**Kick-off: hand-set XY stage with one motorized fine axis**

Our optics customers align mirrors by hand to within a few micrometres. They then need to move them along one horizontal axis in steps far below a micrometre. We want a compact XY positioning stage: two hand-set axes that lock, and one closed-loop driven axis. Plan for 150 sets a year at a manufacturing cost of about €1,200.

**Hand axes**
- 13 mm of travel each, readable to 0.02 mm.
- Finger effort must give a 20 N push at the table.

**Driven axis**
- 100 µm of travel, with 80 µm in closed loop, in 10 nm steps.
- 25 Hz sweeps, about 6 mm/s.
- Payload 2 kg. Forces along the travel are 20 N lasting and 50 N peak, and the locked hand axes must hold them too.

**Size and mass**
- Over the full travel of both hand axes, at most 150 x 130 mm in plan with plugs but without cables, and 90 mm high.
- At most 1.3 kg.

**Interfaces**
- Our 60 x 60 mm stage family: each stage mounts by four M4 on a 50 mm square, and the driven stage must also fit the family's other stages.
- Top face: four M4 threads 25 mm from the centre on the axes, and eight M3 at the corners and mid-sides of a 32 mm square. Customers' screws enter up to 5 mm.
- Bench: four M6 screws from below on a 25 mm square, or table clamps with toes up to 3.5 mm thick.
- The existing controller gives 0 to 150 V at 30 mA peak through an SMC coaxial plug. A four-pole, size 7 push-pull plug brings 5 V at 50 mA and one select line, and takes position back as a frequency.

**Environment and safety**
- Dry laboratory, 20 to 30 °C.
- After unplugging, the drive connector must fall below 30 V within 5 s.

The designer's answer:

**What the numbers ask for**

The hand axes need 13 mm and the driven axis 0.1 mm, so one mechanism can't serve both well. A 25 Hz sweep of ±40 µm peaks at 6.3 mm/s and 1 m/s², which asks only about 2 N from a 2 kg payload. The 20 N and 50 N outside forces govern instead. Steps of 10 nm rule out sliding friction in the driven axis.

**Three stages on a foot**

I stack a 7 mm foot, two 25 mm slides crossed at right angles and a 23 mm fine stage, 80 mm in all. The fine stage goes on top, where it moves little more than its table and the payload.

A micrometer in line with its slide would be simpler. From spindle tip to cap it is 60.6 mm. Pushing on the end face, it would need 30 + 60.6 + 6.5 mm on one side and 36.5 mm on the other, 134 mm against the 130 mm allowed. I put it beside the slide instead, 10.5 mm outside the face. The price is a yaw moment, which the guides must carry.

The slides and foot are aluminium 6061. Each slide holds roughly 70 cm³ of metal. In steel the two would weigh about 0.7 kg more and break the 1.3 kg limit.

**Hand axes that don't stick**

Dovetails are cheap but stick at a few micrometres. Each slide therefore runs on two bought crossed-roller guides, 56 mm long with 2 mm rollers. Three set screws take up a 0.3 mm gap behind one rail and preload the pair.

A bought 13 mm micrometer head, 0.5 mm a turn with fifty divisions, reads to 0.01 mm. It pushes a hardened pin in an anvil block on the table. An extension spring keeps them in touch with 9 to 24 N: its rate is 80,000 x 0.8⁴ / (8 x 5.2³ x 26) = 1.1 N/mm, stretched 8.3 to 21.3 mm. Pushing 20 N against the full spring makes 44 N. With thread friction that takes about 22 N mm, or 3.4 N at the thimble's rim.

To lock a slide, a knob squeezes a 0.4 mm spring-steel strip against the table's side. The strip is soft across the slide and stiff along it, so locking doesn't drag the setting. At 0.11 N m the knob presses with about 140 N. Bending the strip takes about 19 N of that, so two friction faces at 0.2 hold 0.2 x (140 + 121) = 52 N.

**Getting 100 µm out of a 30 mm actuator**

The controller's output suits a piezo stack. A 5 x 5 x 30 mm one gives 30 µm, so 100 µm directly would need about 100 mm of ceramic in a 60 mm stage. Stood upright, even the 30 mm stack with caps, base and table would make the fine stage about 47 mm high and the product over 100 mm. So it lies flat and drives a lever.

The lever's arms are 3.85 and 20.15 mm, a ratio of 5.2. The free stroke becomes 157 µm. I estimate that bending in guide, hinges and seats leaves 113 µm.

The guide is four leaves, 0.35 mm thick, cut in one plate with frame, carriage and lever. At the overload stop, 0.1 mm out, a leaf's 11.8 mm straight part sees 3 x 205,000 x 0.35 x 0.1 / 11.8² = 155 MPa. The lever's hinge is 0.7 mm thick and always in tension. It carries 440 N on 6 mm², or 73 MPa, plus about 50 MPa of bending in normal travel. The plate is 42CrMo4, bought tempered to at least 750 MPa yield. Endless sweeps tire it at roughly 0.4 x 750 = 300 MPa either way; at ±50 µm the leaves swing by 77 MPa.

Steel also halves the drift. The ceramic hardly grows, so 30 mm of steel at 12 ppm/K moves the table by 0.36 x 5.2 = 1.9 µm/K. Aluminium would give 3.6.

**Keeping the ceramic in compression**

A coil spring presses the carriage with about 70 N (39 N/mm, 1.8 mm compressed). The lever makes that 367 N on the stack, 15 MPa. The front cap has a groove that rocks on a 3 mm hardened roller. The rear cap is a flat block against a crowned zero screw, which centres the travel. A 3 mm pin in a 3.2 mm hole stops the carriage at 0.1 mm either way.

**Sensing without a wire on the carriage**

A strain gauge on a leaf would have to be glued inside a slot 2.7 mm wide. I use two capacitor gaps of 0.25 mm between a steel fork under the carriage and ceramic electrodes on the frame. One opens as the other shuts. A 10 nm step changes each gap by 40 ppm. A small board in the base turns this into the frequency that the controller reads.

**Making 150 sets**

- Wire erosion would cut narrower slots in the flexure, but needs another machine and start holes. To serve the cost aim I make the slots beside the webs 2.7 mm wide, so an end mill can rough them and finish each web.
- Foot, slides, brackets, anvil blocks, fine table, fine base, sensor pieces and socket block are milled. Both slides use the same milled pieces, with holes for either hand, which doubles the batch.
- Clamp strips and the stainless cover are laser-cut. Knobs, zero screw and spring plug are turned. Springs are coiled.
- The two stack caps are milled in 420 stainless, hardened, and ground where they meet the ceramic.
- Guides, micrometers, stack, electrodes, pins, connectors and standard screws are bought. The FR4 sensor board is etched and assembled.

**Cables**

Both sockets sit on the right face and both outer cables hang free. Inside, the stack's two leads run down a chase of their own, and the sensor leads plug into the board. At 25 Hz the 2.4 µF stack draws π x 25 x 150 x 2.4 µF = 28 mA. A 1 MΩ resistor across it would bring 150 V down to 30 V in 2.4 s x ln 5 = 3.9 s, but the capacitance rises at high voltage, and 30% more would break the 5 s limit. I use 470 kΩ, which takes 1.13 s x ln 5 = 1.8 s, for 0.3 mA of drive current.

**Order of assembly and service**

Spring pins are pressed into the loose slide bases, so the force never reaches the guides. The X slide is built on the foot, and the Y slide on the X slide. A 2.5 mm key reaches its base screws through the table's M4 threads at mid travel.

In the fine stage the sensor is centred while the leaves are straight. Then come the stack, spring and board, and after them the cover and the table. Only then is the zero set, at 25 °C and 75 V, and locked. Any earlier, the stack's joints would be live and open; the screw is reached from outside. The fine stage lifts off by four M4 screws, which gives access to the cover.

**Check against the brief**

The model that follows doesn't yet have the stronger return springs named below. They, the board's current, the costing and the buyer's answer on resetting the zero hold up its release.

- Hand travel 13 mm, read to 0.01 mm where 0.02 mm is asked: met.
- 20 N push: met against the spring, missed on the way back, where only the spring pulls, with 9 N at its weakest. Stronger return springs must give 20 N plus guide friction there; their wire and hooks have to be worked out, and the thimbles will turn harder.
- 100 µm: to be tested. The estimate is 113 µm, and 102 µm with a stack 10% weak.
- 80 µm closed loop, 10 nm steps: to be tested.
- 25 Hz: to be tested, both the motion with 2 kg and the current. The 28 mA holds for the nominal capacitance, which rises at high voltage. An 80 µm sweep needs about 106 V, so 20 mA; if it still draws over 30 mA, a stack with less capacitance is needed.
- 2 kg payload: met in the leaves, which see about 20 MPa from a central load, or 175 MPa at the overload stop, against 750 MPa yield. Tall and off-centre loads are to be tested.
- 20 N lasting: held by the clamp's 52 N, but shifts the travel by an estimated 24 µm. That exceeds the 16 µm spare at each end, so 80 µm is missed until the zero screw is reset. A zero set at 20 or 30 °C could drift by 19 µm, which is also too much. Set at 25 °C, it shifts only 5 x 1.9 = 9.5 µm either way, so any reset belongs at 25 °C too. Question to the buyer: may users reset it under a lasting force?
- 50 N peak: to be tested. The clamp's 52 N is a thin margin, and a 50 N pull leaves only about 20 N of the spring's 70 N. Near the ends of travel the overload pin takes part of the force. If a slide slips, its clamp must press harder; if the stack comes loose, the preload spring must be stronger.
- Plan: met, 130 x 113 mm over both travels, of 150 x 130 mm. Height: met, 80 of 90 mm.
- Mass: met by estimate, 1.12 of 1.3 kg.
- Stage, top, bench and controller interfaces: met in holes, threads and sockets, with M4 on 50 mm, top threads 5 mm deep, M6 on 25 mm, SMC and four-pole size 7. The clamp ledges leave 4 mm for a 3.5 mm toe. Whether the board keeps to 50 mA must be worked out from its circuit.
- 30 V within 5 s: met by estimate, 1.8 s at the nominal capacitance and 2 x 1.8 = 3.6 s at twice that. To be tested on the first stack.
- €1,200: not costed. Part prices and machining times for 150 sets must be added up before release. Milled slots, shared slide pieces and bought guides and micrometers serve it.

design.py (build123d, millimetres) builds the pieces and their assembly, and ends with product, the parts list, where each made piece names the folder of its shop programs. Its other words: bodies: what moves as one, the first standing still; joins: how the copies of a body hold; joints: a tree, each at 0 in the pose drawn; after: joints that move first; flexible: thin and springy; stops: copies that meet at the end of a range; followers: pushed along until they touch; springs: their two ends; cables: drawn only; order: each copy with the way it comes from, and how far; show: about six seconds of the product at work; comes_out: pulls right out; flexes: a piece that bends as the hinge; bends: pressed aside as the other moves; carries: the load of its use; yearly: how many are made in a year; spec: the ratings, loads, sizes and flows of such a product; drives: what moves each axis; tools: tool points with their payload; tolerances: datums, sizes and fits that matter, by piece. Part 1 of 2:

FILE: design.py
"""One-axis piezo flexure stage, 60 mm square, on two crossed micrometer slides."""

import math

from build123d import *


def square(half):
    return [(-half, -half), (half, -half), (half, half), (-half, half)]


# ---------------------------------------------------------------- all stages
SIDE = 60
HALF = SIDE / 2
CORNER_BREAK = 0.6
EDGE_BREAK, THREAD_BREAK, LEAD_IN = 0.3, 0.2, 0.5
MOUNT_HOLES = square(25)  # standard stage face: four M4 on a 50 mm square
MOUNT_CBORE = 8
PITCH = {2: 0.4, 2.5: 0.45, 3: 0.5, 4: 0.7, 6: 1}
CLEAR = {2: 2.4, 2.5: 2.9, 3: 3.4, 4: 4.5}
M2_CBORE, M3_CBORE = 4.2, 6
PRESS = 0.02  # holes that hold a bought pin are reamed this much under

# ---------------------------------------------------------------- foot
FOOT_T = 7
FOOT_HOLES = square(12.5)  # M6 on the 25 mm grid of optical benches, for screws from below
TOE_L, TOE_DEPTH, TOE_Z, TOE_R = 36, 6, 3, 3.5  # a ledge for a table clamp's toe in the left and right sides

# ---------------------------------------------------------------- micrometer slide: travel along y, heights from its underside
SLIDE_H = 25
SLIDE_TRAVEL = 13
X_SETTING, Y_SETTING = -2.5, -4.5
SLIDE_SEAT = 4  # seat of the mounting screws
SHOULDER_Z, SKIRT_Z = 11.3, 12
RAIL_L, RAIL_W, RAIL_H, RAIL_Z = 56, 5.5, 6, 10.5  # crossed-roller guide, 12 x 6 section
ROLLER_D, ROLLER_PITCH, ROLLERS = 2, 4, 10
RAIL_HOLES_Y, RAIL_HOLE_IN, RAIL_CBORE_DEPTH, INNER_THREAD = (-20, 0, 20), 2.5, 2.1, 5
RIDGE_X, RIDGE_Z = 7, 14
ROLLER_X, SKIRT_X = RIDGE_X + 6, RIDGE_X + 12
INNER_SCREWS = [(s * (RIDGE_X + RAIL_HOLE_IN), y) for s in (-1, 1) for y in RAIL_HOLES_Y]
OUTER_SCREWS = [(s * (SKIRT_X - RAIL_HOLE_IN), y) for s in (-1, 1) for y in RAIL_HOLES_Y]
RUN_GAP = 0.5  # between what stands and what slides
RAIL_TOP = RAIL_Z + RAIL_H
CEILING_Z = RAIL_TOP + RUN_GAP
OUTER_SEAT, OUTER_CLEAR = RAIL_TOP + 4, 3.6  # the wide hole lets the rail be preloaded
PRELOAD_Z, PRELOAD_GAP = 14.4, 0.3  # the set screws take up the gap behind the +x rail
CHANNEL_W, CHANNEL_Z = 7, 9  # its floor clears the tip of the spring's post screw
PIN_D, PIN_L = 3, 12
BASE_PIN_Y, PIN_DEPTH = 24, 4.5
POST_Y, POST_SEAT = 20, 21.8  # a screw from above holds the spring's other hook
RETURN_D, RETURN_WIRE, RETURN_COILS, RETURN_FREE, RETURN_Z = 6, 0.8, 26, 33, 13.2  # 9 to 24 N
HOOK = (PIN_D + RETURN_WIRE) / 2  # from a pin's axis to the crown of the hook behind it
STOP_X, STOP_SEAT, STOP_SLOT_W, STOP_SLOT_Z = -24.5, 21, 3.5, 8.5
STOP_SLOT_L = SLIDE_TRAVEL + PIN_D + 0.2
WINDOW_X, WINDOW_Z, WINDOW_W, WINDOW_H, WINDOW_DEPTH = -25, 16.8, 7.5, 2.6, 2
SIDE_THREAD = 6.5  # depth of the M3 threads in the sides

MIC_X, MIC_Z = -40.5, 17  # micrometer axis
STEM_D, SLEEVE_D, SLEEVE_L, SPINDLE_D = 9.5, 10, 24, 5  # standard 13 mm micrometer head, 9.5 mm stem
THIMBLE_D, THIMBLE_L, THIMBLE_CONE, THIMBLE_KNURL, THIMBLE_CAP_D, THIMBLE_CAP_L = 13, 26, 4.7, 13, 10, 2.6
SPINDLE_L, MIC_PITCH = 32, 0.5  # from the tip to the thimble's edge
BRACKET_Y, BRACKET_W, BRACKET_OUT, BRACKET_UNDER = 9.5, 10, 20.5, 10
BRACKET_FOOT_W, BRACKET_FOOT_T, BRACKET_FOOT_Z = 20, 6, 0.7
BRACKET_SCREW_Y, BRACKET_SCREW_Z, BRACKET_GRIP = 6, 5.2, 2.9
PINCH_X, PINCH_CBORE, PINCH_SEAT, SLIT_W = -47.3, 4.8, 22.4, 0.8
ANVIL_Y, ANVIL_W, ANVIL_OUT, ANVIL_GRIP, ANVIL_TOP, ANVIL_STEP_Z = 17.5, 13, 18, 15, 24.5, 18.3
ANVIL_SCREW_Y, ANVIL_SCREW_Z = 3, 21.3
ANVIL_PIN_OUT = 0.5
TIP_Y = ANVIL_Y - ANVIL_W / 2 - ANVIL_PIN_OUT
PLATE_W, PLATE_T, PLATE_Z, PLATE_R = 50, 0.4, (2, 24.6), 1
SHIM_D, SHIM_T = 6, 0.1  # picked at assembly so that the plate clears the table by 0.05 to 0.1
PLATE_FACE = HALF + SHIM_T + PLATE_T
PLATE_SCREW_Y, PLATE_SCREW_Z, PLATE_SLOT_L = 16, 6.5, 23
KNOB_Y, KNOB_Z, KNOB_D, KNOB_L, KNOB_COLLAR, KNOB_CHAMFER = 4, 19, 10, 12.5, 3, 0.5
KNOB_SHANK, KNOB_NECK_D, KNOB_NECK_L = 6, 2.3, 1
KNOB_BOSS_D, KNOB_BOSS_L = 6, 0.4

# ---------------------------------------------------------------- fine stage: travel along y, heights from its underside
FINE_H, FINE_BASE_T, BODY_T, FINE_TRAVEL = 23, 7, 9, 0.1
BODY_TOP = FINE_BASE_T + BODY_T
FINE_TABLE_T = FINE_H - BODY_TOP
NOTCH, NOTCH_R = 9, 4
TABLE_M4 = [(25, 0), (0, 25), (-25, 0), (0, -25)]
TABLE_M3 = [(x, y) for x in (-16, 0, 16) for y in (-16, 0, 16) if x or y]
CARRIAGE_XS, CARRIAGE_YS = (-16.5, -8.5), (-25, 10.5)
CARRIAGE_SCREWS = [(x, y) for y in CARRIAGE_YS for x in CARRIAGE_XS]
TABLE_CBORE, TABLE_CBORE_DEPTH = 6.2, 4.2
TABLE_THREAD, TABLE_DRILLED = 5, {3: 5.9, 4: 6.1}  # blind, so that no screw reaches the flexure
PAD_W, PAD_H = 6, 0.1  # the table stands on two pads; the frame, just under it, stops it if it is leant on
FINE_SEAT = 3
FOOT_PAD, UNDER_RELIEF = 10, 0.5
BODY_SCREWS = [(-26, -10), (-26, 10), (16.5, -25.6), (21.5, 2), (3, 7), (1.5, 25)]
BODY_SEAT = 5.2
DOWELS, DOWEL_D, DOWEL_L, DOWEL_Z, DOWEL_PLAY = [(-26.5, 1.5), (27, 1.5)], 2.5, 10, 1, 0.03
DOWEL_SLOT_L, DOWEL_SLOT_DEPTH = 3.1, 4.5  # the second dowel stands in a slot that points at the first
OVERLOAD_AT, OVERLOAD_GAP = (-12.5, 10.5), 0.1  # a pin of the base stands in a reamed hole of the carriage
OVERLOAD_HOLE = PIN_D + 2 * OVERLOAD_GAP

# The flexure. Such slots are cut 0.3 wide by wire; here they are as wide as an end mill and its finishing cuts
SLOT_W, GAP_W = 2.7, 1.5
SLOT_R = SLOT_W / 2
FRONT_GAP_X = -1.25
CENTRE_X, SPINE_W = -12, 3  # the carriage's centre line
LEAF_Y, LEAF_L, LEAF_T = 16.2, 14.5, 0.35
STACK_X, AXIS_Z = 12, 11.5
STACK_POCKET_W, STACK_POCKET_END, CHASE_W, CHASE_END = 7, 25.5, 7, 19.5
PIVOT_T, PIVOT_L, LINK_T, LINK_FOOT, LINK_L = 0.7, 4, 0.4, -4, 11
LEVER_Y, LEVER_ROOT, LEVER_TIP, LEVER_END, LEVER_KNEES = -9.4, 5.4, 3, 15, (2, 4.5, 7.5)
CARRIAGE_LEFT, CARRIAGE_RIGHT, CARRIAGE_NOSE, TAIL_W, TAIL_Y = -20, -5, -7, 8, 21.1
BODY_RELIEF = 0.4
PIVOT_X = STACK_X - (STACK_POCKET_W + PIVOT_T) / 2
OUTER_Y, INNER_Y = LEAF_Y + LEAF_T / 2 + SLOT_R, LEAF_Y - LEAF_T / 2 - SLOT_R
LEAF_IN, LEAF_OUT = SPINE_W / 2 + SLOT_R, SPINE_W / 2 + LEAF_L - SLOT_R
HINGE_Y, LINK_Y = LEVER_Y + SLOT_R, LINK_FOOT + LINK_L - SLOT_R
LEVER_FRONT = LEVER_Y - LEVER_ROOT - SLOT_R
LINK_LEFT, LINK_RIGHT = CENTRE_X - LINK_T / 2 - SLOT_R, CENTRE_X + LINK_T / 2 + SLOT_R
LEAF_SLOTS = [[[(CENTRE_X + sx * LEAF_IN, sy * y), (CENTRE_X + sx * LEAF_OUT, sy * y)] for y in (INNER_Y, OUTER_Y)] for sy in (-1, 1) for sx in (-1, 1)]
SIDE_SLOT = [(CARRIAGE_LEFT - SLOT_R, -INNER_Y), (CARRIAGE_LEFT - SLOT_R, INNER_Y)]
TAIL_SLOT = [(CENTRE_X + s * (TAIL_W / 2 + SLOT_R), y) for s, y in ((-1, OUTER_Y), (-1, TAIL_Y + SLOT_R), (1, TAIL_Y + SLOT_R), (1, OUTER_Y))]
PIVOT_LEFT = PIVOT_X - PIVOT_T / 2 - SLOT_R
LEVER_REAR_SLOT = [
    (CARRIAGE_RIGHT + SLOT_R, INNER_Y), (CARRIAGE_RIGHT + SLOT_R, LINK_Y), (LINK_RIGHT, LINK_Y), (LINK_RIGHT, LINK_FOOT + SLOT_R),
    (PIVOT_LEFT, HINGE_Y + PIVOT_L), (PIVOT_LEFT, HINGE_Y)]
LEVER_FRONT_SLOT = [
    (LINK_LEFT, LINK_Y), (LINK_LEFT, LINK_FOOT - LEVER_TIP - SLOT_R), *zip(LEVER_KNEES, (-INNER_Y, -INNER_Y, LEVER_FRONT)),
    (LEVER_END + SLOT_R, LEVER_FRONT), (LEVER_END + SLOT_R, HINGE_Y), (STACK_X, HINGE_Y)]
CROSS_SLOT = [(CARRIAGE_NOSE + SLOT_R, -INNER_Y), (CARRIAGE_NOSE + SLOT_R, SLOT_W - INNER_Y)]
FREEING_SLOTS = [SIDE_SLOT, TAIL_SLOT, LEVER_REAR_SLOT, LEVER_FRONT_SLOT, CROSS_SLOT]
SIDE_GAP_Y = -OUTER_Y - SLOT_R + GAP_W / 2
GAPS = [[(FRONT_GAP_X, -OUTER_Y), (FRONT_GAP_X, -HALF - 1)], [(CENTRE_X - LEAF_OUT, SIDE_GAP_Y), (-HALF - 1, SIDE_GAP_Y)]]
RELIEFS = [  # x0, y0, x1, y1 of what moves, relieved on the underside
    (-HALF - 2, -HALF - 2, FRONT_GAP_X, SIDE_GAP_Y),
    (SIDE_SLOT[0][0], -HALF, FRONT_GAP_X, TAIL_Y + SLOT_R),
    (CENTRE_X - LEAF_OUT - SLOT_R, -OUTER_Y - 1, CENTRE_X + LEAF_OUT + SLOT_R, -INNER_Y + 1),
    (CENTRE_X - LEAF_OUT - SLOT_R, INNER_Y - 1, CENTRE_X + LEAF_OUT + SLOT_R, OUTER_Y + 1),
    (CARRIAGE_RIGHT, LEVER_FRONT - 1, LEVER_END + SLOT_W, HINGE_Y + PIVOT_L + SLOT_R + 1),
]
POCKET_R = 1.6

# The drive line: lever, hard roller, grooved cap, stack, flat thrust block, crowned zero screw
STACK_W, STACK_L, STACK_TIP = 5, 30, 1
STACK_COAT_W, STACK_OVER, JOINT_W, JOINT_L = 5.6, 6.5, 2, 5  # over the resin, and over the solder joints on top and below
ROLLER_PIN_L, ROLLER_PIN_OUT, GLUE_PLAY = 6, 1, 0.03
CAP_W, CAP_H, CAP_T, CAP_FLOOR, GROOVE_D = 5.6, 8, 2, 1.4, 5
THRUST_W, THRUST_T, THRUST_OVER, THRUST_CHAMFER = STACK_POCKET_W - 0.1, 2, 3, 1
ROLLER_PIN_Y, ROLLER_PIN_TOP = LEVER_Y + ROLLER_PIN_OUT - PIN_D / 2, AXIS_Z + STACK_W / 2
STACK_Y = LEVER_Y + ROLLER_PIN_OUT + CAP_FLOOR
ZERO_TIP_Y = STACK_Y + STACK_L + THRUST_T
ZERO_D, ZERO_PITCH, ZERO_THREAD_L, ZERO_RELIEF_L, ZERO_RELIEF_D = 5, 0.5, 9, 1.3, 4.2
ZERO_CROWN, ZERO_KEY, ZERO_KEY_DEPTH, ZERO_PILOT_D = 50, 3.05, 3.5, 3.1  # socket for a 3 mm hex key, ISO 2936
ZERO_NECK_D, ZERO_HEAD_D, ZERO_HEAD_L, ZERO_L = 7, 9, 7, 24.5
ZERO_FLUTES, ZERO_FLUTE_D, ZERO_FLUTE_DEPTH = 20, 2.5, 0.2
SPRING_D, SPRING_WIRE, SPRING_COILS, SPRING_FITTED, SPRING_FREE = 5, 1, 4, 7.5, 9.3  # 72 N
SPRING_SEAT_D, SPRING_SEAT_DEPTH = 5.2, 1
SPRING_Y = TAIL_Y - SPRING_SEAT_DEPTH
PLUG_D, PLUG_PITCH, PLUG_L = 7, 0.5, 7
PLUG_SLOT_W, PLUG_SLOT_DEPTH = 1.5, 0.8
PLUG_BORE_L = PLUG_L - (HALF - SPRING_Y - SPRING_FITTED)

# Differential capacitive sensor and its board, in windows of the base
SENSOR_Z, SENSOR_SEAT, SENSOR_GAP, SENSOR_THREAD, SENSOR_R = 2.4, 4.5, 0.25, 4.4, 1
ELECTRODE_L, ELECTRODE_H, ELECTRODE_T = 15, 4, 0.6
HOLDER_X, HOLDER_Y, HOLDER_W, HOLDER_SLOT_L = -13.3, -16.55, 3, 3  # the tip and the centre line of its bar
HOLDER_ROOT_X, HOLDER_ROOT_Y = (4.2, 13.9), -22.3
HOLDER_SCREWS = [(x, -19.8) for x in (7, 11.5)]
ELECTRODE_END, ELECTRODE_Z = HOLDER_X + ELECTRODE_L, 4.5
TARGET_X, TARGET_SPINE, TARGET_CHEEKS, TARGET_PAD_X, TARGET_PAD_H = -17.6, 2.4, (6, 2.5), -2, 0.8
TARGET_FACES = [HOLDER_Y + s * (HOLDER_W / 2 + ELECTRODE_T + SENSOR_GAP) for s in (-1, 1)]
TARGET_SCREWS = [(x, TARGET_FACES[0] - TARGET_CHEEKS[0] / 2) for x in (-12.5, -5.1)]
BOARD_AT, BOARD_L, BOARD_W, BOARD_T, BOARD_R, BOARD_HOLE = (0, -4.2), 34, 13.6, 1, 1, 2.2
BOARD_HOLES = [(-14.2, -3.7), (14.2, -3.7)]
BOARD_SCREWS = [(BOARD_AT[0] + x, BOARD_AT[1] - y) for x, y in BOARD_HOLES]  # it lies parts downward
CABLE_HEADER, SENSE_HEADER = (12.2, 2.6), (5.4, 3.6)  # on the board
# A JST ACH header is an open tray. Its plug is pressed in square to the board and lies flat in it; the leads leave the tray's end, along the board
HEADER_PITCH, HEADER_MOUTH, HEADER_H = 1.2, 2.3, 1.4  # JST ACH: pitch, centre to the leads' end, height with the plug in
LEDGE_Z, BOARD_RELIEF_DEPTH = 5, 0.5
BOARD_ROOM, BOARD_RELIEF = (-17.6, -12, 17.6, 3), (-11, -12, 11, 3)  # x0, y0, x1, y1; the relief clears the tracks on its back
SENSOR_WINDOWS = [(-18.1, -25.5, 2.6, -11.2), (-2, -22.9, 14.4, -11.2)]
COVER_T, COVER_R, COVER_PLAY, CSK_D = 1.5, 3.2, 0.2, 4.5
COVER = [(-19.5, -28.5, 19.5, 18.5), (-19.5, -18.5, 24, 18.5)]
LEAD_WINDOWS = [(17, -15, 23, -4.5), (12.5, 9.5, COVER[1][2] + COVER_PLAY, 14.5)]  # the second ends with the cover's rebate, so the coaxial socket's hole leaves no skin
COVER_SCREWS = [(7, -25.3), (-14.5, 15), (11, 15), (-14.5, 6)]
COVER_Z = UNDER_RELIEF + COVER_T

# Sockets on the +x face
ROUND_Y, ROUND_Z, ROUND_THREAD, ROUND_PITCH = -11, 9.9, 8, 0.5  # push-pull socket, shell size 7, M8 x 0.5
ROUND_FLANGE_D, ROUND_FLANGE_T, ROUND_BARREL_D, ROUND_BARREL_L, ROUND_CUPS = 11, 0.7, 8.8, 6.3, 7.5
BLOCK_W, BLOCK_T, BLOCK_Z, BLOCK_PLAY, BLOCK_SCREW_Y = 16, 6, 3, 0.2, 6
BLOCK_TOP = BODY_TOP - EDGE_BREAK
BLOCK_SCREWS = [(HALF - BLOCK_T / 2, ROUND_Y + s * BLOCK_SCREW_Y) for s in (-1, 1)]
SOCKET_POCKET_X, BLOCK_POCKET_X = 19.5, 22
COAX_Y, COAX_Z, COAX_OUT, COAX_THREAD, COAX_PITCH = 12, 4.3, 11, 4.8, 0.8  # SMC socket, 10-32 thread
COAX_FLANGE_L, COAX_FLANGE_H, COAX_FLANGE_T, COAX_RECESS, COAX_SCREW_Y = 13, 5.2, 1.6, 2.6, 4.4
COAX_BODY_D, COAX_BODY_L, COAX_PIN_L, COAX_HOLE = 4, 5, 2, 4.2
COAX_NUT_AF, COAX_NUT_X, COAX_PLUG_END, COAX_SLEEVE_END, COAX_CABLE_D = 6.35, 2.7, 15.6, 34, 3
ROUND_PLUG_END, ROUND_PLUG_TAIL, BOOT_L, ROUND_CABLE_D = 18.2, 6, 17.6, 4.5
ROUND_PIN_AT, COAX_CRIMP_END, CABLE_END = 1.1, 22, 92

# Leads inside the fine stage
WIRE_D, WIRE_R = 0.55, 1.7  # AWG 30 in PTFE, 250 V
SENSE_D, SENSE_R = 0.8, 2.5  # micro-coaxial
BLEED_X, BLEED_Y, BLEED_D, BLEED_L, BLEED_LEG = 16.5, 10.2, 1.8, 3.5, 0.45

UP, DOWN, LEFT, RIGHT, FORWARD, BACK = (0, 0, 1), (0, 0, -1), (-1, 0, 0), (1, 0, 0), (0, -1, 0), (0, 1, 0)
ON_FLOOR = (Align.CENTER, Align.CENTER, Align.MIN)


# ================================================================ features
def level(spots, z):
    return [(x, y, z) for x, y in spots]


def holes(mouths, into, d, depth, lead_in=0.0):
    """Plain holes from their mouths along a direction, with a chamfer at the mouth."""
    with Locations(*[Plane(origin=p, z_dir=into) for p in mouths]):
        Cylinder(d / 2, depth, align=ON_FLOOR, mode=Mode.SUBTRACT)
        if lead_in:
            Cone(d / 2 + lead_in, d / 2, lead_in, align=ON_FLOOR, mode=Mode.SUBTRACT)


def blind_threads(mouths, into, d, depth, drilled=None, lead_in=0.0):
    """Blind tapped holes, as a rule drilled three pitches deeper than the thread."""
    holes(mouths, into, d, depth, lead_in)
    holes(mouths, into, round(d - PITCH[d], 1), drilled or depth + 3 * PITCH[d])


def block(x0, x1, y0, y1, z0, z1, mode=Mode.ADD):
    with Locations(((x0 + x1) / 2, (y0 + y1) / 2, (z0 + z1) / 2)):
        Box(abs(x1 - x0), abs(y1 - y0), abs(z1 - z0), mode=mode)


def rooms(boxes, radius, z=0.0):
    """Rectangles (x0, y0, x1, y1) with round corners, as one sketch."""
    with BuildSketch(Plane.XY.offset(z)) as sketch:
        for x0, y0, x1, y1 in boxes:
            with Locations(((x0 + x1) / 2, (y0 + y1) / 2)):
                RectangleRounded(x1 - x0, y1 - y0, radius)
    return sketch.sketch


def slots(paths, width):
    with BuildSketch() as sketch:
        for path in paths:
            for (x0, y0), (x1, y1) in zip(path, path[1:]):
                with Locations(((x0 + x1) / 2, (y0 + y1) / 2)):
                    SlotCenterToCenter(math.hypot(x1 - x0, y1 - y0), width, rotation=math.degrees(math.atan2(y1 - y0, x1 - x0)))
    return sketch.sketch


def stage_outline():
    with BuildSketch() as sketch:
        Rectangle(SIDE, SIDE)
        chamfer(sketch.vertices(), CORNER_BREAK)
    return sketch.sketch


def notched_outline():
    """The square with its corners cut away over the mounting screws."""
    with BuildSketch() as sketch:
        Rectangle(SIDE, SIDE)
        with Locations(*square(HALF)):
            RectangleRounded(2 * NOTCH, 2 * NOTCH, NOTCH_R, mode=Mode.SUBTRACT)
    return sketch.sketch


def half_section(points):
    """Half of a turned piece's section, from (radius, z) points."""
    with BuildSketch(Plane.XZ) as sketch:
        with BuildLine():
            Polyline(*points, close=True)
        make_face()
    return sketch.sketch


def flutes(d, z0, z1, count, depth):
    """Straight vee flutes round a diameter."""
    with BuildSketch(Plane.XY.offset(z0)) as sketch:
        with PolarLocations(d / 2, count):
            RegularPolygon(depth, 4)
    extrude(sketch.sketch, z1 - z0, mode=Mode.SUBTRACT)


def ring_grooves(d, zs, depth):
    for z in zs:
        revolve(half_section([(d / 2 - depth, z), (d / 2 + depth, z - 2 * depth), (d / 2 + depth, z + 2 * depth)]), Axis.Z, mode=Mode.SUBTRACT)


# ================================================================ foot and micrometer slides
TOE_POCKETS = [(x - TOE_DEPTH, -TOE_L / 2, x + TOE_DEPTH, TOE_L / 2) for x in (-HALF, HALF)]


def make_foot_plate():
    """The finished stack is held down by two table clamps on its ledges, or by four M6 from below."""
    with BuildPart() as foot:
        extrude(stage_outline(), FOOT_T)
        chamfer(foot.edges().group_by(Axis.Z)[-1], EDGE_BREAK)
        extrude(rooms(TOE_POCKETS, TOE_R, TOE_Z), FOOT_T, mode=Mode.SUBTRACT)
        holes(level(MOUNT_HOLES, FOOT_T), DOWN, 4, FOOT_T)
        holes(level(FOOT_HOLES, 0), UP, 6, FOOT_T)
    return foot.part


BRACKET_HOLES = [(-HALF, hand * BRACKET_Y + s * BRACKET_SCREW_Y, BRACKET_SCREW_Z) for hand in (-1, 1) for s in (-1, 1)]
PLATE_HOLES = [(HALF, s * PLATE_SCREW_Y, PLATE_SCREW_Z) for s in (-1, 1)]
BASE_PINS = [(0, s * BASE_PIN_Y) for s in (-1, 1)]


def make_slide_base():
    """Carries the inner rails against its ridge. Bracket and spring pin fit either way round."""
    with BuildPart() as base:
        extrude(stage_outline(), RIDGE_Z)
        for s in (-1, 1):
            block(s * RIDGE_X, s * HALF, -HALF, HALF, SHOULDER_Z, RIDGE_Z, Mode.SUBTRACT)
            block(s * RIDGE_X, s * ROLLER_X, -HALF, HALF, RAIL_Z, RIDGE_Z, Mode.SUBTRACT)
            block(s * ROLLER_X, s * (SKIRT_X + RUN_GAP), -HALF, HALF, RAIL_Z - RUN_GAP, RIDGE_Z, Mode.SUBTRACT)
        block(-CHANNEL_W / 2, CHANNEL_W / 2, -HALF, HALF, CHANNEL_Z, RIDGE_Z, Mode.SUBTRACT)
        with BuildSketch(Plane.XY.offset(STOP_SLOT_Z)):
            with Locations((STOP_X, 0)):
                SlotOverall(STOP_SLOT_L, STOP_SLOT_W, rotation=90)
        extrude(amount=RIDGE_Z, mode=Mode.SUBTRACT)
        holes(level(MOUNT_HOLES, SHOULDER_Z), DOWN, CLEAR[4], SHOULDER_Z)
        holes(level(MOUNT_HOLES, SHOULDER_Z), DOWN, MOUNT_CBORE, SHOULDER_Z - SLIDE_SEAT)
        blind_threads(level(INNER_SCREWS, RAIL_Z), DOWN, 2, INNER_THREAD)
        holes(level(BASE_PINS, CHANNEL_Z), DOWN, PIN_D - PRESS, PIN_DEPTH + 1, EDGE_BREAK)
        blind_threads(BRACKET_HOLES, RIGHT, 3, SIDE_THREAD)
        blind_threads(PLATE_HOLES, LEFT, 3, SIDE_THREAD)
    return base.part


ANVIL_HOLES = [(-HALF, hand * ANVIL_Y + s * ANVIL_SCREW_Y, ANVIL_SCREW_Z) for hand in (-1, 1) for s in (-1, 1)]
PRELOAD_HOLES = [(HALF, y, PRELOAD_Z) for y in RAIL_HOLES_Y]
POSTS = [(0, s * POST_Y) for s in (-1, 1)]
SKIRTS = (-SKIRT_X, SKIRT_X + PRELOAD_GAP)


def make_slide_table():
    """Carries the outer rails between its skirts. At mid travel a 2.5 mm key passes its M4 holes to the screws of the base."""
    with BuildPart() as table:
        extrude(stage_outline(), SLIDE_H)
        chamfer(table.edges().group_by(Axis.Z)[-1], EDGE_BREAK)
        block(-HALF, HALF, -HALF, HALF, 0, SKIRT_Z, Mode.SUBTRACT)
        block(*SKIRTS, -HALF, HALF, 0, RAIL_TOP, Mode.SUBTRACT)
        chamfer(table.edges().group_by(Axis.Z)[0].filter_by(Axis.Y).filter_by_position(Axis.X, *SKIRTS), LEAD_IN)
        block(-ROLLER_X, ROLLER_X, -HALF, HALF, 0, CEILING_Z, Mode.SUBTRACT)
        with BuildSketch(Plane.XZ.offset(HALF)):
            with Locations((WINDOW_X, WINDOW_Z)):
                SlotOverall(WINDOW_W, WINDOW_H)
        extrude(amount=-WINDOW_DEPTH, mode=Mode.SUBTRACT)
        holes(level(MOUNT_HOLES, SLIDE_H), DOWN, 4, SLIDE_H - SKIRT_Z)
        holes(level(OUTER_SCREWS, SLIDE_H), DOWN, OUTER_CLEAR, SLIDE_H - RAIL_TOP)
        holes(level(OUTER_SCREWS, SLIDE_H), DOWN, M3_CBORE, SLIDE_H - OUTER_SEAT)
        holes(level([*POSTS, (STOP_X, 0)], SLIDE_H), DOWN, 3, SLIDE_H - SKIRT_Z)
        holes(level(POSTS, SLIDE_H), DOWN, M3_CBORE, SLIDE_H - POST_SEAT)
        holes([(STOP_X, 0, SLIDE_H)], DOWN, M3_CBORE, SLIDE_H - STOP_SEAT)
        blind_threads(ANVIL_HOLES, RIGHT, 3, SIDE_THREAD)
        blind_threads([(HALF, KNOB_Y, KNOB_Z)], LEFT, 3, SIDE_THREAD)
        holes(PRELOAD_HOLES, LEFT, 3, HALF - SKIRT_X)
    return table.part


def guide_rail(way):
    """A rail beside the rollers' axis, toward -x or +x, with its vee and the end screws that keep the cage in."""
    back = way * (ROLLER_X - RIDGE_X)
    with BuildPart() as rail:
        block(back, back - way * RAIL_W, -RAIL_L / 2, RAIL_L / 2, -RAIL_H / 2, RAIL_H / 2)
        with BuildSketch(Plane.XZ):
            Rectangle(ROLLER_D, ROLLER_D, rotation=45)
        extrude(amount=RAIL_L, both=True, mode=Mode.SUBTRACT)
        for end in (-1, 1):
            at = (back - way * RAIL_W / 2, end * RAIL_L / 2, 0)
            with Locations(Plane(origin=at, z_dir=(0, end, 0))):
                Cylinder(2.1, 1.3, align=ON_FLOOR)
                with Locations((0, 0, 1.3)):
                    Cone(2.1, 1.5, 0.5, align=ON_FLOOR)
                with Locations((0, 0, 1.8)):
                    Box(2.2, 0.6, 2, mode=Mode.SUBTRACT)
                    Box(0.6, 2.2, 2, mode=Mode.SUBTRACT)
        mouths = [(back - way * RAIL_HOLE_IN, y, RAIL_H / 2) for y in RAIL_HOLES_Y]
        if way < 0:
            holes(mouths, DOWN, CLEAR[2], RAIL_H)
            holes(mouths, DOWN, M2_CBORE, RAIL_CBORE_DEPTH)
        else:
            holes(mouths, DOWN, 3, RAIL_H)
    return rail.part


def make_inner_rail():
    return guide_rail(-1)


def make_outer_rail():
    return guide_rail(1)


def make_roller_cage():
    with BuildPart() as cage:
        Box(0.4, ROLLERS * ROLLER_PITCH, RAIL_H - 1)
        for k in range(ROLLERS):
            with Locations((0, (k - (ROLLERS - 1) / 2) * ROLLER_PITCH, 0)):
                Cylinder(ROLLER_D / 2, ROLLER_D - 0.2, rotation=(0, 45 if k % 2 else -45, 0))
    return cage.part


def make_micrometer_bracket():
    """A split clamp for the micrometer's stem, on a foot that is screwed to the slide's base."""
    outer, foot = -HALF - BRACKET_OUT, -HALF - BRACKET_FOOT_T
    with BuildPart() as bracket:
        block(outer, -HALF - RUN_GAP, -BRACKET_W / 2, BRACKET_W / 2, BRACKET_UNDER, SLIDE_H)
        block(foot, -HALF, -BRACKET_FOOT_W / 2, BRACKET_FOOT_W / 2, BRACKET_FOOT_Z, BRACKET_UNDER)
        holes([(MIC_X, -BRACKET_W / 2, MIC_Z)], BACK, STEM_D, BRACKET_W, EDGE_BREAK)
        holes([(MIC_X, BRACKET_W / 2, MIC_Z)], FORWARD, STEM_D, BRACKET_W, EDGE_BREAK)
        block(outer, MIC_X, -BRACKET_W, BRACKET_W, MIC_Z - SLIT_W / 2, MIC_Z + SLIT_W / 2, Mode.SUBTRACT)
        holes([(PINCH_X, 0, SLIDE_H)], DOWN, 2.5, SLIDE_H - BRACKET_UNDER)
        holes([(PINCH_X, 0, SLIDE_H)], DOWN, CLEAR[2.5], SLIDE_H - MIC_Z)
        holes([(PINCH_X, 0, SLIDE_H)], DOWN, PINCH_CBORE, SLIDE_H - PINCH_SEAT)
        mouths = [(foot, s * BRACKET_SCREW_Y, BRACKET_SCREW_Z) for s in (-1, 1)]
        holes(mouths, RIGHT, CLEAR[3], BRACKET_FOOT_T)
        holes(mouths, RIGHT, M3_CBORE, BRACKET_FOOT_T - BRACKET_GRIP)
    return bracket.part


def make_anvil_block():
    """Carries the hard pin that the spindle pushes."""
    with BuildPart() as anvil:
        block(-HALF - ANVIL_OUT, -HALF, -ANVIL_W / 2, ANVIL_W / 2, SKIRT_Z, ANVIL_TOP)
        block(-HALF - ANVIL_OUT, -HALF - ANVIL_GRIP, -ANVIL_W, ANVIL_W, ANVIL_STEP_Z, ANVIL_TOP, Mode.SUBTRACT)
        holes([(-HALF, s * ANVIL_SCREW_Y, ANVIL_SCREW_Z) for s in (-1, 1)], LEFT, CLEAR[3], ANVIL_GRIP)
        holes([(MIC_X, -ANVIL_W / 2, MIC_Z)], BACK, PIN_D - PRESS, ANVIL_W, EDGE_BREAK)
        holes([(MIC_X, ANVIL_W / 2, MIC_Z)], FORWARD, PIN_D - PRESS, ANVIL_W, EDGE_BREAK)
    return anvil.part


def clamp_plate_outline():
    with BuildSketch() as sketch:
        with Locations((0, sum(PLATE_Z) / 2)):
            RectangleRounded(PLATE_W, PLATE_Z[1] - PLATE_Z[0], PLATE_R)
        with Locations((KNOB_Y, KNOB_Z)):
            SlotOverall(PLATE_SLOT_L, CLEAR[3], mode=Mode.SUBTRACT)
        with Locations(*[(y, z) for _, y, z in PLATE_HOLES]):
            Circle(CLEAR[3] / 2, mode=Mode.SUBTRACT)
    return sketch.sketch


def make_clamp_plate():
    """Spring strip: stiff along the travel, and the knob bends it across its running gap on to the table."""
    with BuildPart() as plate:
        extrude(clamp_plate_outline(), PLATE_T)
    return plate.part


KNOB_PROFILE = [
    (0, -KNOB_SHANK), (1.1, -KNOB_SHANK), (1.5, 0.4 - KNOB_SHANK), (1.5, -KNOB_NECK_L), (KNOB_NECK_D / 2, -KNOB_NECK_L), (KNOB_NECK_D / 2, 0),
    (KNOB_BOSS_D / 2, 0), (KNOB_BOSS_D / 2, KNOB_BOSS_L), (KNOB_D / 2 - EDGE_BREAK, KNOB_BOSS_L), (KNOB_D / 2, KNOB_BOSS_L + EDGE_BREAK),
    (KNOB_D / 2, KNOB_L - KNOB_CHAMFER), (KNOB_D / 2 - KNOB_CHAMFER, KNOB_L), (0, KNOB_L),
]


def make_clamp_knob():
    with BuildPart() as knob:
        revolve(half_section(KNOB_PROFILE), Axis.Z)
    return knob.part


def make_micrometer_sleeve():
    """Stem and sleeve, with the datum line and half-millimetre ticks on the +y side."""
    with BuildPart() as sleeve:
        revolve(half_section([(SPINDLE_D / 2 + 0.03, -BRACKET_W), (STEM_D / 2 - 0.4, -BRACKET_W), (STEM_D / 2, 0.4 - BRACKET_W), (STEM_D / 2, 0), (SLEEVE_D / 2, 0), (SLEEVE_D / 2, SLEEVE_L), (SPINDLE_D / 2 + 0.03, SLEEVE_L)]), Axis.Z)
        zero = SPINDLE_L - TIP_Y - BRACKET_Y - BRACKET_W / 2 - SLIDE_TRAVEL / 2
        with BuildSketch(Plane.XZ.offset(0.3 - SLEEVE_D / 2)):
            with Locations((0, zero + SLIDE_TRAVEL / 2)):
                Rectangle(0.15, SLIDE_TRAVEL + 0.15)
            with Locations(*[(0.7 if k % 2 else -0.7, zero + k * MIC_PITCH) for k in range(round(SLIDE_TRAVEL / MIC_PITCH) + 1)]):
                Rectangle(1.4, 0.15)
        extrude(amount=-1, mode=Mode.SUBTRACT)
    return sleeve.part


def make_micrometer_thimble():
    """Spindle and thimble, from the spindle's tip; fifty ticks on the cone and a cross knurl."""
    edge, end = SPINDLE_L, SPINDLE_L + THIMBLE_L
    r, bore, cap = THIMBLE_D / 2, SLEEVE_D / 2 + 0.1, THIMBLE_CAP_D / 2
    with BuildPart() as thimble:
        revolve(half_section([
            (0, 0), (SPINDLE_D / 2 - 0.4, 0), (SPINDLE_D / 2, 0.4), (SPINDLE_D / 2, end - 2), (bore, end - 2), (bore, edge), (bore + 0.3, edge),
            (r - 0.15, edge + THIMBLE_CONE), (r - 0.15, end - THIMBLE_KNURL), (r, end - THIMBLE_KNURL), (r, end - 0.4), (r - 0.4, end),
            (cap, end), (cap, end + THIMBLE_CAP_L - 0.5), (cap - 0.5, end + THIMBLE_CAP_L), (0, end + THIMBLE_CAP_L)]), Axis.Z)
        slope = math.degrees(math.atan2(r - 0.15 - bore - 0.3, THIMBLE_CONE))
        for step, length in ((50, 3.6), (10, 6)):
            with Locations((0, 0, edge)), PolarLocations(bore + 0.3, step):
                Box(0.24, 0.14, length, rotation=(0, slope, 0), mode=Mode.SUBTRACT)
        flutes(THIMBLE_D, end - THIMBLE_KNURL, end, 40, 0.25)
        ring_grooves(THIMBLE_D, [end - THIMBLE_KNURL + k for k in range(1, THIMBLE_KNURL)], 0.2)
    return thimble.part


def coil(d, wire, length):
    with BuildPart() as spring:
        Cylinder(d / 2, length, align=ON_FLOOR)
        Cylinder(d / 2 - wire, length, align=ON_FLOOR, mode=Mode.SUBTRACT)
    return spring.part


X_SPRING_L = BASE_PIN_Y + POST_Y - X_SETTING + 2 * HOOK
Y_SPRING_L = BASE_PIN_Y + POST_Y + Y_SETTING + 2 * HOOK


def make_x_return_spring():
    return coil(RETURN_D, RETURN_WIRE, X_SPRING_L)


def make_y_return_spring():
    return coil(RETURN_D, RETURN_WIRE, Y_SPRING_L)


# ================================================================ fine stage
BLOCK_POCKET_Y = (ROUND_Y - BLOCK_W / 2 - BLOCK_PLAY, ROUND_Y + BLOCK_W / 2 + BLOCK_PLAY)
BLOCK_POCKET = (BLOCK_POCKET_X, BLOCK_POCKET_Y[0], HALF + 3, BLOCK_POCKET_Y[1])
SOCKET_POCKET = (SOCKET_POCKET_X, BLOCK_POCKET_Y[0], HALF + 3, BLOCK_POCKET_Y[1])
COVER_REBATE = [(x0 - COVER_PLAY, y0 - COVER_PLAY, x1 + COVER_PLAY, y1 + COVER_PLAY) for x0, y0, x1, y1 in COVER]
COAX_RECESS_W, COAX_RECESS_Z = COAX_FLANGE_L + 0.4, COAX_Z - COAX_FLANGE_H / 2 - 0.2
COAX_SCREWS = [(HALF - COAX_RECESS, COAX_Y + s * COAX_SCREW_Y, COAX_Z) for s in (-1, 1)]
COAX_SCREW_DEPTH = 5


def countersinks(mouths, into):
    """For ISO 10642 M2."""
    with Locations(*[Plane(origin=p, z_dir=into) for p in mouths]):
        Cone(CSK_D / 2, CLEAR[2] / 2, (CSK_D - CLEAR[2]) / 2, align=ON_FLOOR, mode=Mode.SUBTRACT)


def make_fine_base():
    """Stands on four corner pads. Sensor, board and leads lie in its windows, behind the bottom cover."""
    with BuildPart() as base:
        extrude(stage_outline(), FINE_BASE_T)
        chamfer(base.edges().group_by(Axis.Z)[-1], EDGE_BREAK)
        with BuildSketch():
            Rectangle(SIDE, SIDE)
            with Locations(*square(HALF)):
                Rectangle(2 * FOOT_PAD, 2 * FOOT_PAD, mode=Mode.SUBTRACT)
        extrude(amount=UNDER_RELIEF, mode=Mode.SUBTRACT)
        extrude(rooms(COVER_REBATE, COVER_R + COVER_PLAY), COVER_Z, mode=Mode.SUBTRACT)
        extrude(rooms([BOARD_ROOM], POCKET_R), LEDGE_Z, mode=Mode.SUBTRACT)
        extrude(rooms([BOARD_RELIEF], POCKET_R), LEDGE_Z + BOARD_RELIEF_DEPTH, mode=Mode.SUBTRACT)
        extrude(rooms([*SENSOR_WINDOWS, *LEAD_WINDOWS], POCKET_R), FINE_BASE_T, mode=Mode.SUBTRACT)
        extrude(rooms([BLOCK_POCKET], POCKET_R, BLOCK_Z), FINE_BASE_T, mode=Mode.SUBTRACT)
        with BuildSketch(Plane.YZ.offset(HALF)):
            with Locations((COAX_Y, COAX_RECESS_Z + FINE_BASE_T / 2)):
                RectangleRounded(COAX_RECESS_W, FINE_BASE_T, POCKET_R)
        extrude(amount=-COAX_RECESS, mode=Mode.SUBTRACT)
        holes([(HALF, COAX_Y, COAX_Z)], LEFT, COAX_HOLE, HALF - LEAD_WINDOWS[1][2] + 2)
        blind_threads(COAX_SCREWS, LEFT, 2, COAX_SCREW_DEPTH)
        holes(level(MOUNT_HOLES, FINE_BASE_T), DOWN, CLEAR[4], FINE_BASE_T)
        holes(level(MOUNT_HOLES, FINE_BASE_T), DOWN, MOUNT_CBORE, FINE_BASE_T - FINE_SEAT)
        holes(level(BODY_SCREWS, 0), UP, CLEAR[3], FINE_BASE_T)
        holes(level(BODY_SCREWS, 0), UP, M3_CBORE, BODY_SEAT)
        holes(level(DOWELS, FINE_BASE_T), DOWN, DOWEL_D - PRESS, FINE_BASE_T, EDGE_BREAK)
        holes([(*OVERLOAD_AT, FINE_BASE_T)], DOWN, PIN_D - PRESS, FINE_BASE_T, EDGE_BREAK)
        holes(level([*COVER_SCREWS, *BOARD_SCREWS], 0), UP, 2, FINE_BASE_T)
        holes(level(BLOCK_SCREWS, 0), UP, CLEAR[2], FINE_BASE_T)
        countersinks(level(BLOCK_SCREWS, UNDER_RELIEF), UP)
    return base.part


STACK_POCKET = (STACK_X - STACK_POCKET_W / 2, LEVER_Y, STACK_X + STACK_POCKET_W / 2, STACK_POCKET_END)
LEAD_CHASE = (STACK_X, COAX_Y - CHASE_W / 2, CHASE_END, COAX_Y + CHASE_W / 2)
BORE_Z, ROLLER_PIN_DEPTH = AXIS_Z - FINE_BASE_T, ROLLER_PIN_TOP - FINE_BASE_T


def make_flexure_body():
    """Frame, four guide leaves, carriage, lever, pivot hinge and link, all in one plate.

    The lever's arms are 5.2 to 1. Leaves, hinges and seats take back 28 %, so the stack's 30 um give 113 um.
    The hinges work at 140 MPa, and reach 300 MPa when a hand pushes the table against the overload pin.
    """
    with BuildPart() as body:
        extrude(notched_outline(), BODY_T)
        chamfer(body.edges().group_by(Axis.Z)[-1], EDGE_BREAK)
        extrude(slots([*(path for pair in LEAF_SLOTS for path in pair), *FREEING_SLOTS], SLOT_W), BODY_T, mode=Mode.SUBTRACT)
        extrude(slots(GAPS, GAP_W), BODY_T, mode=Mode.SUBTRACT)
        extrude(rooms([STACK_POCKET], SLOT_R), BODY_T, mode=Mode.SUBTRACT)
        extrude(rooms([LEAD_CHASE, SOCKET_POCKET], POCKET_R), BODY_T, mode=Mode.SUBTRACT)
        extrude(rooms(RELIEFS, POCKET_R), BODY_RELIEF, mode=Mode.SUBTRACT)
        holes(level([*BODY_SCREWS, *CARRIAGE_SCREWS], 0), UP, 3, BODY_T)
        blind_threads(level([*TARGET_SCREWS, *HOLDER_SCREWS], 0), UP, 2, SENSOR_THREAD)
        holes([(*DOWELS[0], 0)], UP, DOWEL_D + DOWEL_PLAY, BODY_T, EDGE_BREAK)
        with BuildSketch():
            with Locations(DOWELS[1]):
                SlotOverall(DOWEL_SLOT_L, DOWEL_D + DOWEL_PLAY)
        extrude(amount=DOWEL_SLOT_DEPTH, mode=Mode.SUBTRACT)
        holes([(*OVERLOAD_AT, BODY_RELIEF)], UP, OVERLOAD_HOLE, BODY_T, THREAD_BREAK)
        holes([(STACK_X, ROLLER_PIN_Y, 0)], UP, PIN_D + GLUE_PLAY, ROLLER_PIN_DEPTH)
        holes([(STACK_X, HALF, BORE_Z)], FORWARD, ZERO_D, HALF - STACK_POCKET_END + SLOT_R)
        holes([(CENTRE_X, HALF, BORE_Z)], FORWARD, PLUG_D, HALF - TAIL_Y - SLOT_R)
        holes([(CENTRE_X, TAIL_Y, BORE_Z)], FORWARD, SPRING_SEAT_D, SPRING_SEAT_DEPTH)
    return body.part


PADS = [[(x, y) for x in CARRIAGE_XS] for y in CARRIAGE_YS]


def make_fine_table():
    """Its twelve threads are blind, and a screw may enter 5 mm."""
    with BuildPart() as table:
        extrude(Pos(0, 0, PAD_H) * notched_outline(), FINE_TABLE_T - PAD_H)
        levels = table.edges().group_by(Axis.Z)
        chamfer(levels[0] + levels[-1], EDGE_BREAK)
        extrude(slots(PADS, PAD_W), PAD_H)
        for d, spots in ((4, TABLE_M4), (3, TABLE_M3)):
            blind_threads(level(spots, FINE_TABLE_T), DOWN, d, TABLE_THREAD, TABLE_DRILLED[d], THREAD_BREAK)
        holes(level(CARRIAGE_SCREWS, FINE_TABLE_T), DOWN, CLEAR[3], FINE_TABLE_T)
        holes(level(CARRIAGE_SCREWS, FINE_TABLE_T), DOWN, TABLE_CBORE, TABLE_CBORE_DEPTH)
    return table.part


def make_bottom_cover():
    with BuildPart() as cover:
        extrude(rooms(COVER, COVER_R), COVER_T)
        holes(level(COVER_SCREWS, 0), UP, CLEAR[2], COVER_T)
        countersinks(level(COVER_SCREWS, 0), UP)
    return cover.part


def make_piezo_stack():
    """The stack from its rear face: bare ends, a resin coat, and a solder joint on each of two opposite faces."""
    with BuildPart() as stack:
        Box(STACK_W, STACK_W, STACK_L - STACK_TIP, align=ON_FLOOR)
        with Locations((0, 0, STACK_L / 2)):
            Box(STACK_COAT_W, STACK_COAT_W, STACK_L - 4 * STACK_TIP)
        with Locations((0, 0, STACK_Y + STACK_L - COAX_Y)):
            Box(JOINT_W, STACK_OVER, JOINT_L)
    return stack.part


def make_piezo_stack_tip():
    with BuildPart() as tip:
        Box(STACK_W, STACK_W, STACK_TIP, align=ON_FLOOR)
    return tip.part


JOINT_Z = (STACK_COAT_W + WIRE_D) / 2  # from the stack's axis to a lead's


def make_bleed_resistor():
    """It stands beside the stack, with its legs bent over to the two solder joints."""
    joint = STACK_X + JOINT_W / 2 - BLEED_X
    with BuildPart() as resistor:
        with BuildLine(Plane.XZ):
            FilletPolyline((joint, JOINT_Z), (0, JOINT_Z), (0, -JOINT_Z), (joint, -JOINT_Z), radius=1.5 * BLEED_LEG)
        with BuildSketch(Plane(origin=(joint, 0, JOINT_Z), z_dir=RIGHT)):
            Circle(BLEED_LEG / 2)
        sweep()
        Cylinder(BLEED_D / 2, BLEED_L)
    return resistor.part


GROOVE_AT = (0, -CAP_FLOOR - GROOVE_D / 2, -CAP_H / 2)


def make_stack_cap():
    """Its groove rocks on the lever's roller and centres the stack; the lip over the groove hangs on the roller's end."""
    with BuildPart() as cap:
        Box(CAP_W, CAP_T, CAP_H, align=(Align.CENTER, Align.MAX, Align.CENTER))
        holes([GROOVE_AT], UP, GROOVE_D, (CAP_H + STACK_W) / 2)
    return cap.part


THRUST_Z = (-BORE_Z, THRUST_OVER)


def thrust_outline():
    with BuildSketch() as sketch:
        Rectangle(THRUST_W, THRUST_T, align=(Align.CENTER, Align.MIN))
        chamfer(sketch.vertices().group_by(Axis.Y)[-1], THRUST_CHAMFER)
    return sketch.sketch


def make_thrust_block():
    """The rear cap. It stands on the base between the pocket's walls, so it holds the stack in line and the zero screw can't twist it."""
    with BuildPart() as thrust:
        extrude(Pos(0, 0, THRUST_Z[0]) * thrust_outline(), THRUST_Z[1] - THRUST_Z[0])
    return thrust.part


ZERO_NECK_Z, ZERO_HEAD_Z = ZERO_THREAD_L + ZERO_RELIEF_L, ZERO_L - ZERO_HEAD_L
ZERO_TIP_R = ZERO_D / 2 - 0.4
ZERO_RISE = ZERO_CROWN - math.sqrt(ZERO_CROWN ** 2 - ZERO_TIP_R ** 2)

ZERO_PROFILE = [
    (ZERO_TIP_R, ZERO_RISE), (ZERO_D / 2, ZERO_RISE + 0.4), (ZERO_D / 2, ZERO_THREAD_L), (ZERO_RELIEF_D / 2, ZERO_THREAD_L), (ZERO_RELIEF_D / 2, ZERO_NECK_Z),
    (ZERO_NECK_D / 2 - EDGE_BREAK, ZERO_NECK_Z), (ZERO_NECK_D / 2, ZERO_NECK_Z + EDGE_BREAK), (ZERO_NECK_D / 2, ZERO_HEAD_Z),
    (ZERO_HEAD_D / 2 - KNOB_CHAMFER, ZERO_HEAD_Z), (ZERO_HEAD_D / 2, ZERO_HEAD_Z + KNOB_CHAMFER), (ZERO_HEAD_D / 2, ZERO_L - KNOB_CHAMFER), (ZERO_HEAD_D / 2 - KNOB_CHAMFER, ZERO_L), (0, ZERO_L),
]
ZERO_FLUTE_AXES = [(*tuple(at.position)[:2], ZERO_L) for at in PolarLocations((ZERO_HEAD_D + ZERO_FLUTE_D) / 2 - ZERO_FLUTE_DEPTH, ZERO_FLUTES)]


def make_zero_screw():
    """M5 x 0.5, with a crowned tip and a fluted head. Under preload it takes 0.2 N m: a key turns it, and holds it while the nut is locked."""
    with BuildPart() as screw:
        with BuildSketch(Plane.XZ):
            with BuildLine():
                RadiusArc((0, 0), ZERO_PROFILE[0], -ZERO_CROWN)
                Polyline(*ZERO_PROFILE, (0, 0))
            make_face()
        revolve(axis=Axis.Z)
        holes(ZERO_FLUTE_AXES, DOWN, ZERO_FLUTE_D, ZERO_HEAD_L)
        holes([(0, 0, ZERO_L)], DOWN, ZERO_PILOT_D, ZERO_KEY_DEPTH + 1)
        hex_socket(ZERO_KEY, ZERO_L, ZERO_KEY_DEPTH)
    return screw.part


def make_preload_spring():
    return coil(SPRING_D, SPRING_WIRE, SPRING_FITTED)


PLUG_PROFILE = [(0, PLUG_BORE_L), (SPRING_SEAT_D / 2, PLUG_BORE_L), (SPRING_SEAT_D / 2, 0), (PLUG_D / 2 - 0.4, 0), (PLUG_D / 2, 0.4), (PLUG_D / 2, PLUG_L), (0, PLUG_L)]


def make_spring_plug():
    """A threaded cup over the spring's end. It is screwed in until it is flush, which sets the preload."""
    with BuildPart() as plug:
        revolve(half_section(PLUG_PROFILE), Axis.Z)
        block(-PLUG_D, PLUG_D, -PLUG_SLOT_W / 2, PLUG_SLOT_W / 2, PLUG_L - PLUG_SLOT_DEPTH, PLUG_L, Mode.SUBTRACT)
    return plug.part


TARGET_TOP = FINE_BASE_T + BODY_RELIEF
TARGET_BOX = (TARGET_X, TARGET_FACES[0] - TARGET_CHEEKS[0], ELECTRODE_END, TARGET_FACES[1] + TARGET_CHEEKS[1])
TARGET_SLOT = (TARGET_X + TARGET_SPINE, TARGET_FACES[0], ELECTRODE_END + 4, TARGET_FACES[1])
TARGET_PAD = (*TARGET_BOX[:2], TARGET_PAD_X, TARGET_FACES[0] - RUN_GAP)


def make_sensor_target():
    """A fork under the carriage. Its inner faces are the moving plates of two capacitors: one gap opens as the other shuts."""
    with BuildPart() as target:
        extrude(rooms([TARGET_BOX], SENSOR_R, SENSOR_Z), TARGET_TOP - TARGET_PAD_H - SENSOR_Z)
        extrude(rooms([TARGET_PAD], SENSOR_R, TARGET_TOP), -TARGET_PAD_H)
        extrude(rooms([TARGET_SLOT], POCKET_R), TARGET_TOP, mode=Mode.SUBTRACT)
        holes(level(TARGET_SCREWS, SENSOR_Z), UP, CLEAR[2], TARGET_TOP - SENSOR_Z)
        holes(level(TARGET_SCREWS, SENSOR_Z), UP, M2_CBORE, SENSOR_SEAT - SENSOR_Z)
    return target.part


HOLDER_FACES = [HOLDER_Y + s * HOLDER_W / 2 for s in (-1, 1)]


def holder_outline():
    (root, end), (front, rear) = HOLDER_ROOT_X, HOLDER_FACES
    with BuildSketch() as sketch:
        Polygon((HOLDER_X, front), (root, front), (root, HOLDER_ROOT_Y), (end, HOLDER_ROOT_Y), (end, rear), (HOLDER_X, rear), align=None)
        fillet(sketch.vertices().sort_by_distance((root, front, 0))[0], POCKET_R)
        fillet(sketch.vertices().group_by(Axis.Y)[0], SENSOR_R)
    return sketch.sketch


def make_sensor_holder():
    """Hangs under the frame, with an electrode on each side of its bar. Its slots centre the bar in the target, on a shim."""
    with BuildPart() as holder:
        extrude(Pos(0, 0, SENSOR_Z) * holder_outline(), FINE_BASE_T - SENSOR_Z)
        block(ELECTRODE_END, HALF, -HALF, 0, SENSOR_Z, SENSOR_SEAT, Mode.SUBTRACT)
        with BuildSketch():
            with Locations(*HOLDER_SCREWS):
                SlotOverall(HOLDER_SLOT_L, CLEAR[2], rotation=90)
        extrude(amount=FINE_BASE_T, mode=Mode.SUBTRACT)
    return holder.part


def make_sensor_electrode():
    with BuildPart() as electrode:
        Box(ELECTRODE_L, ELECTRODE_T, ELECTRODE_H, align=(Align.MIN, Align.CENTER, Align.CENTER))
    return electrode.part


def make_oscillator_board():
    with BuildPart() as board:
        with BuildSketch():
            RectangleRounded(BOARD_L, BOARD_W, BOARD_R)
            with Locations(*BOARD_HOLES):
                Circle(BOARD_HOLE / 2, mode=Mode.SUBTRACT)
        extrude(amount=BOARD_T)
    return board.part


BLOCK_THREAD = 5


def make_socket_block():
    with BuildPart() as seat:
        block(HALF - BLOCK_T, HALF, ROUND_Y - BLOCK_W / 2, ROUND_Y + BLOCK_W / 2, BLOCK_Z, BLOCK_TOP)
        holes([(HALF, ROUND_Y, ROUND_Z)], LEFT, ROUND_THREAD, BLOCK_T)
        blind_threads(level(BLOCK_SCREWS, BLOCK_Z), UP, 2, BLOCK_THREAD)
    return seat.part


# ================================================================ sockets and plugs, along z from the stage's face
ROUND_PINS = square(ROUND_PIN_AT)


def make_circular_socket():
    with BuildPart() as socket:
        revolve(half_section([
            (0, -BLOCK_T), (3, -BLOCK_T), (3, -5.5), (ROUND_THREAD / 2, -5.5), (ROUND_THREAD / 2, 0), (ROUND_FLANGE_D / 2, 0), (ROUND_FLANGE_D / 2, ROUND_FLANGE_T),
            (ROUND_BARREL_D / 2, ROUND_FLANGE_T), (ROUND_BARREL_D / 2, ROUND_BARREL_L), (0, ROUND_BARREL_L)]), Axis.Z)
        with Locations(*level(ROUND_PINS, -ROUND_CUPS)):
            Cylinder(0.5, ROUND_CUPS - BLOCK_T, align=ON_FLOOR)
    return socket.part


def make_circular_plug():
    with BuildPart() as plug:
        revolve(half_section([
            (0, ROUND_BARREL_L), (ROUND_BARREL_D / 2, ROUND_BARREL_L), (ROUND_BARREL_D / 2, ROUND_FLANGE_T), (5.2, ROUND_FLANGE_T), (5.5, 1), (5.5, 7.1), (5.7, 7.1),
            (5.7, 13.9), (5, 16.2), (4.2, 16.2), (4.2, ROUND_PLUG_END + ROUND_PLUG_TAIL), (0, ROUND_PLUG_END + ROUND_PLUG_TAIL)]), Axis.Z)
        flutes(11.4, 7.1, 14.6, 44, 0.18)
        ring_grooves(11.4, (11.9, 13), 0.3)
    return plug.part


def make_plug_boot():
    with BuildPart() as boot:
        revolve(half_section([(4.2, 0), (4.7, 0), (5.4, 2), (5.4, 8.2), (4.8, 8.4), (3.5, BOOT_L), (ROUND_CABLE_D / 2, BOOT_L), (ROUND_CABLE_D / 2, ROUND_PLUG_TAIL), (4.2, ROUND_PLUG_TAIL)]), Axis.Z)
    return boot.part


def make_coaxial_socket():
    rear = -COAX_RECESS - COAX_BODY_L
    with BuildPart() as socket:
        with BuildSketch(Plane.XY.offset(-COAX_RECESS)):
            SlotOverall(COAX_FLANGE_L, COAX_FLANGE_H)
            with Locations((-COAX_SCREW_Y, 0), (COAX_SCREW_Y, 0)):
                Circle(1.1, mode=Mode.SUBTRACT)
        extrude(amount=COAX_FLANGE_T)
        revolve(half_section([
            (0, rear - COAX_PIN_L), (0.5, rear - COAX_PIN_L), (0.5, rear), (COAX_BODY_D / 2, rear), (COAX_BODY_D / 2, COAX_NUT_X),
            (COAX_THREAD / 2, COAX_NUT_X), (COAX_THREAD / 2, COAX_OUT), (0, COAX_OUT)]), Axis.Z)
    return socket.part


def make_coaxial_plug():
    with BuildPart() as plug:
        with BuildSketch(Plane.XY.offset(COAX_NUT_X)):
            RegularPolygon(COAX_NUT_AF / 2, 6, major_radius=False, rotation=30)
        extrude(amount=COAX_OUT + 0.4 - COAX_NUT_X)
        revolve(half_section([(0, COAX_NUT_X), (3.2, COAX_NUT_X), (3.7, COAX_NUT_X + 0.4), (3.7, COAX_OUT - 1.2), (3, COAX_OUT + 0.4), (0, COAX_OUT + 0.4)]), Axis.Z, mode=Mode.INTERSECT)
        revolve(half_section([(0, COAX_OUT), (2.2, COAX_OUT), (2.2, 12.4), (2.7, 12.7), (2.7, 14.6), (2.2, COAX_PLUG_END), (COAX_CABLE_D / 2, COAX_PLUG_END), (COAX_CABLE_D / 2, COAX_CRIMP_END), (0, COAX_CRIMP_END)]), Axis.Z)
        holes([(0, 0, COAX_NUT_X)], UP, COAX_THREAD, COAX_OUT - COAX_NUT_X)
    return plug.part
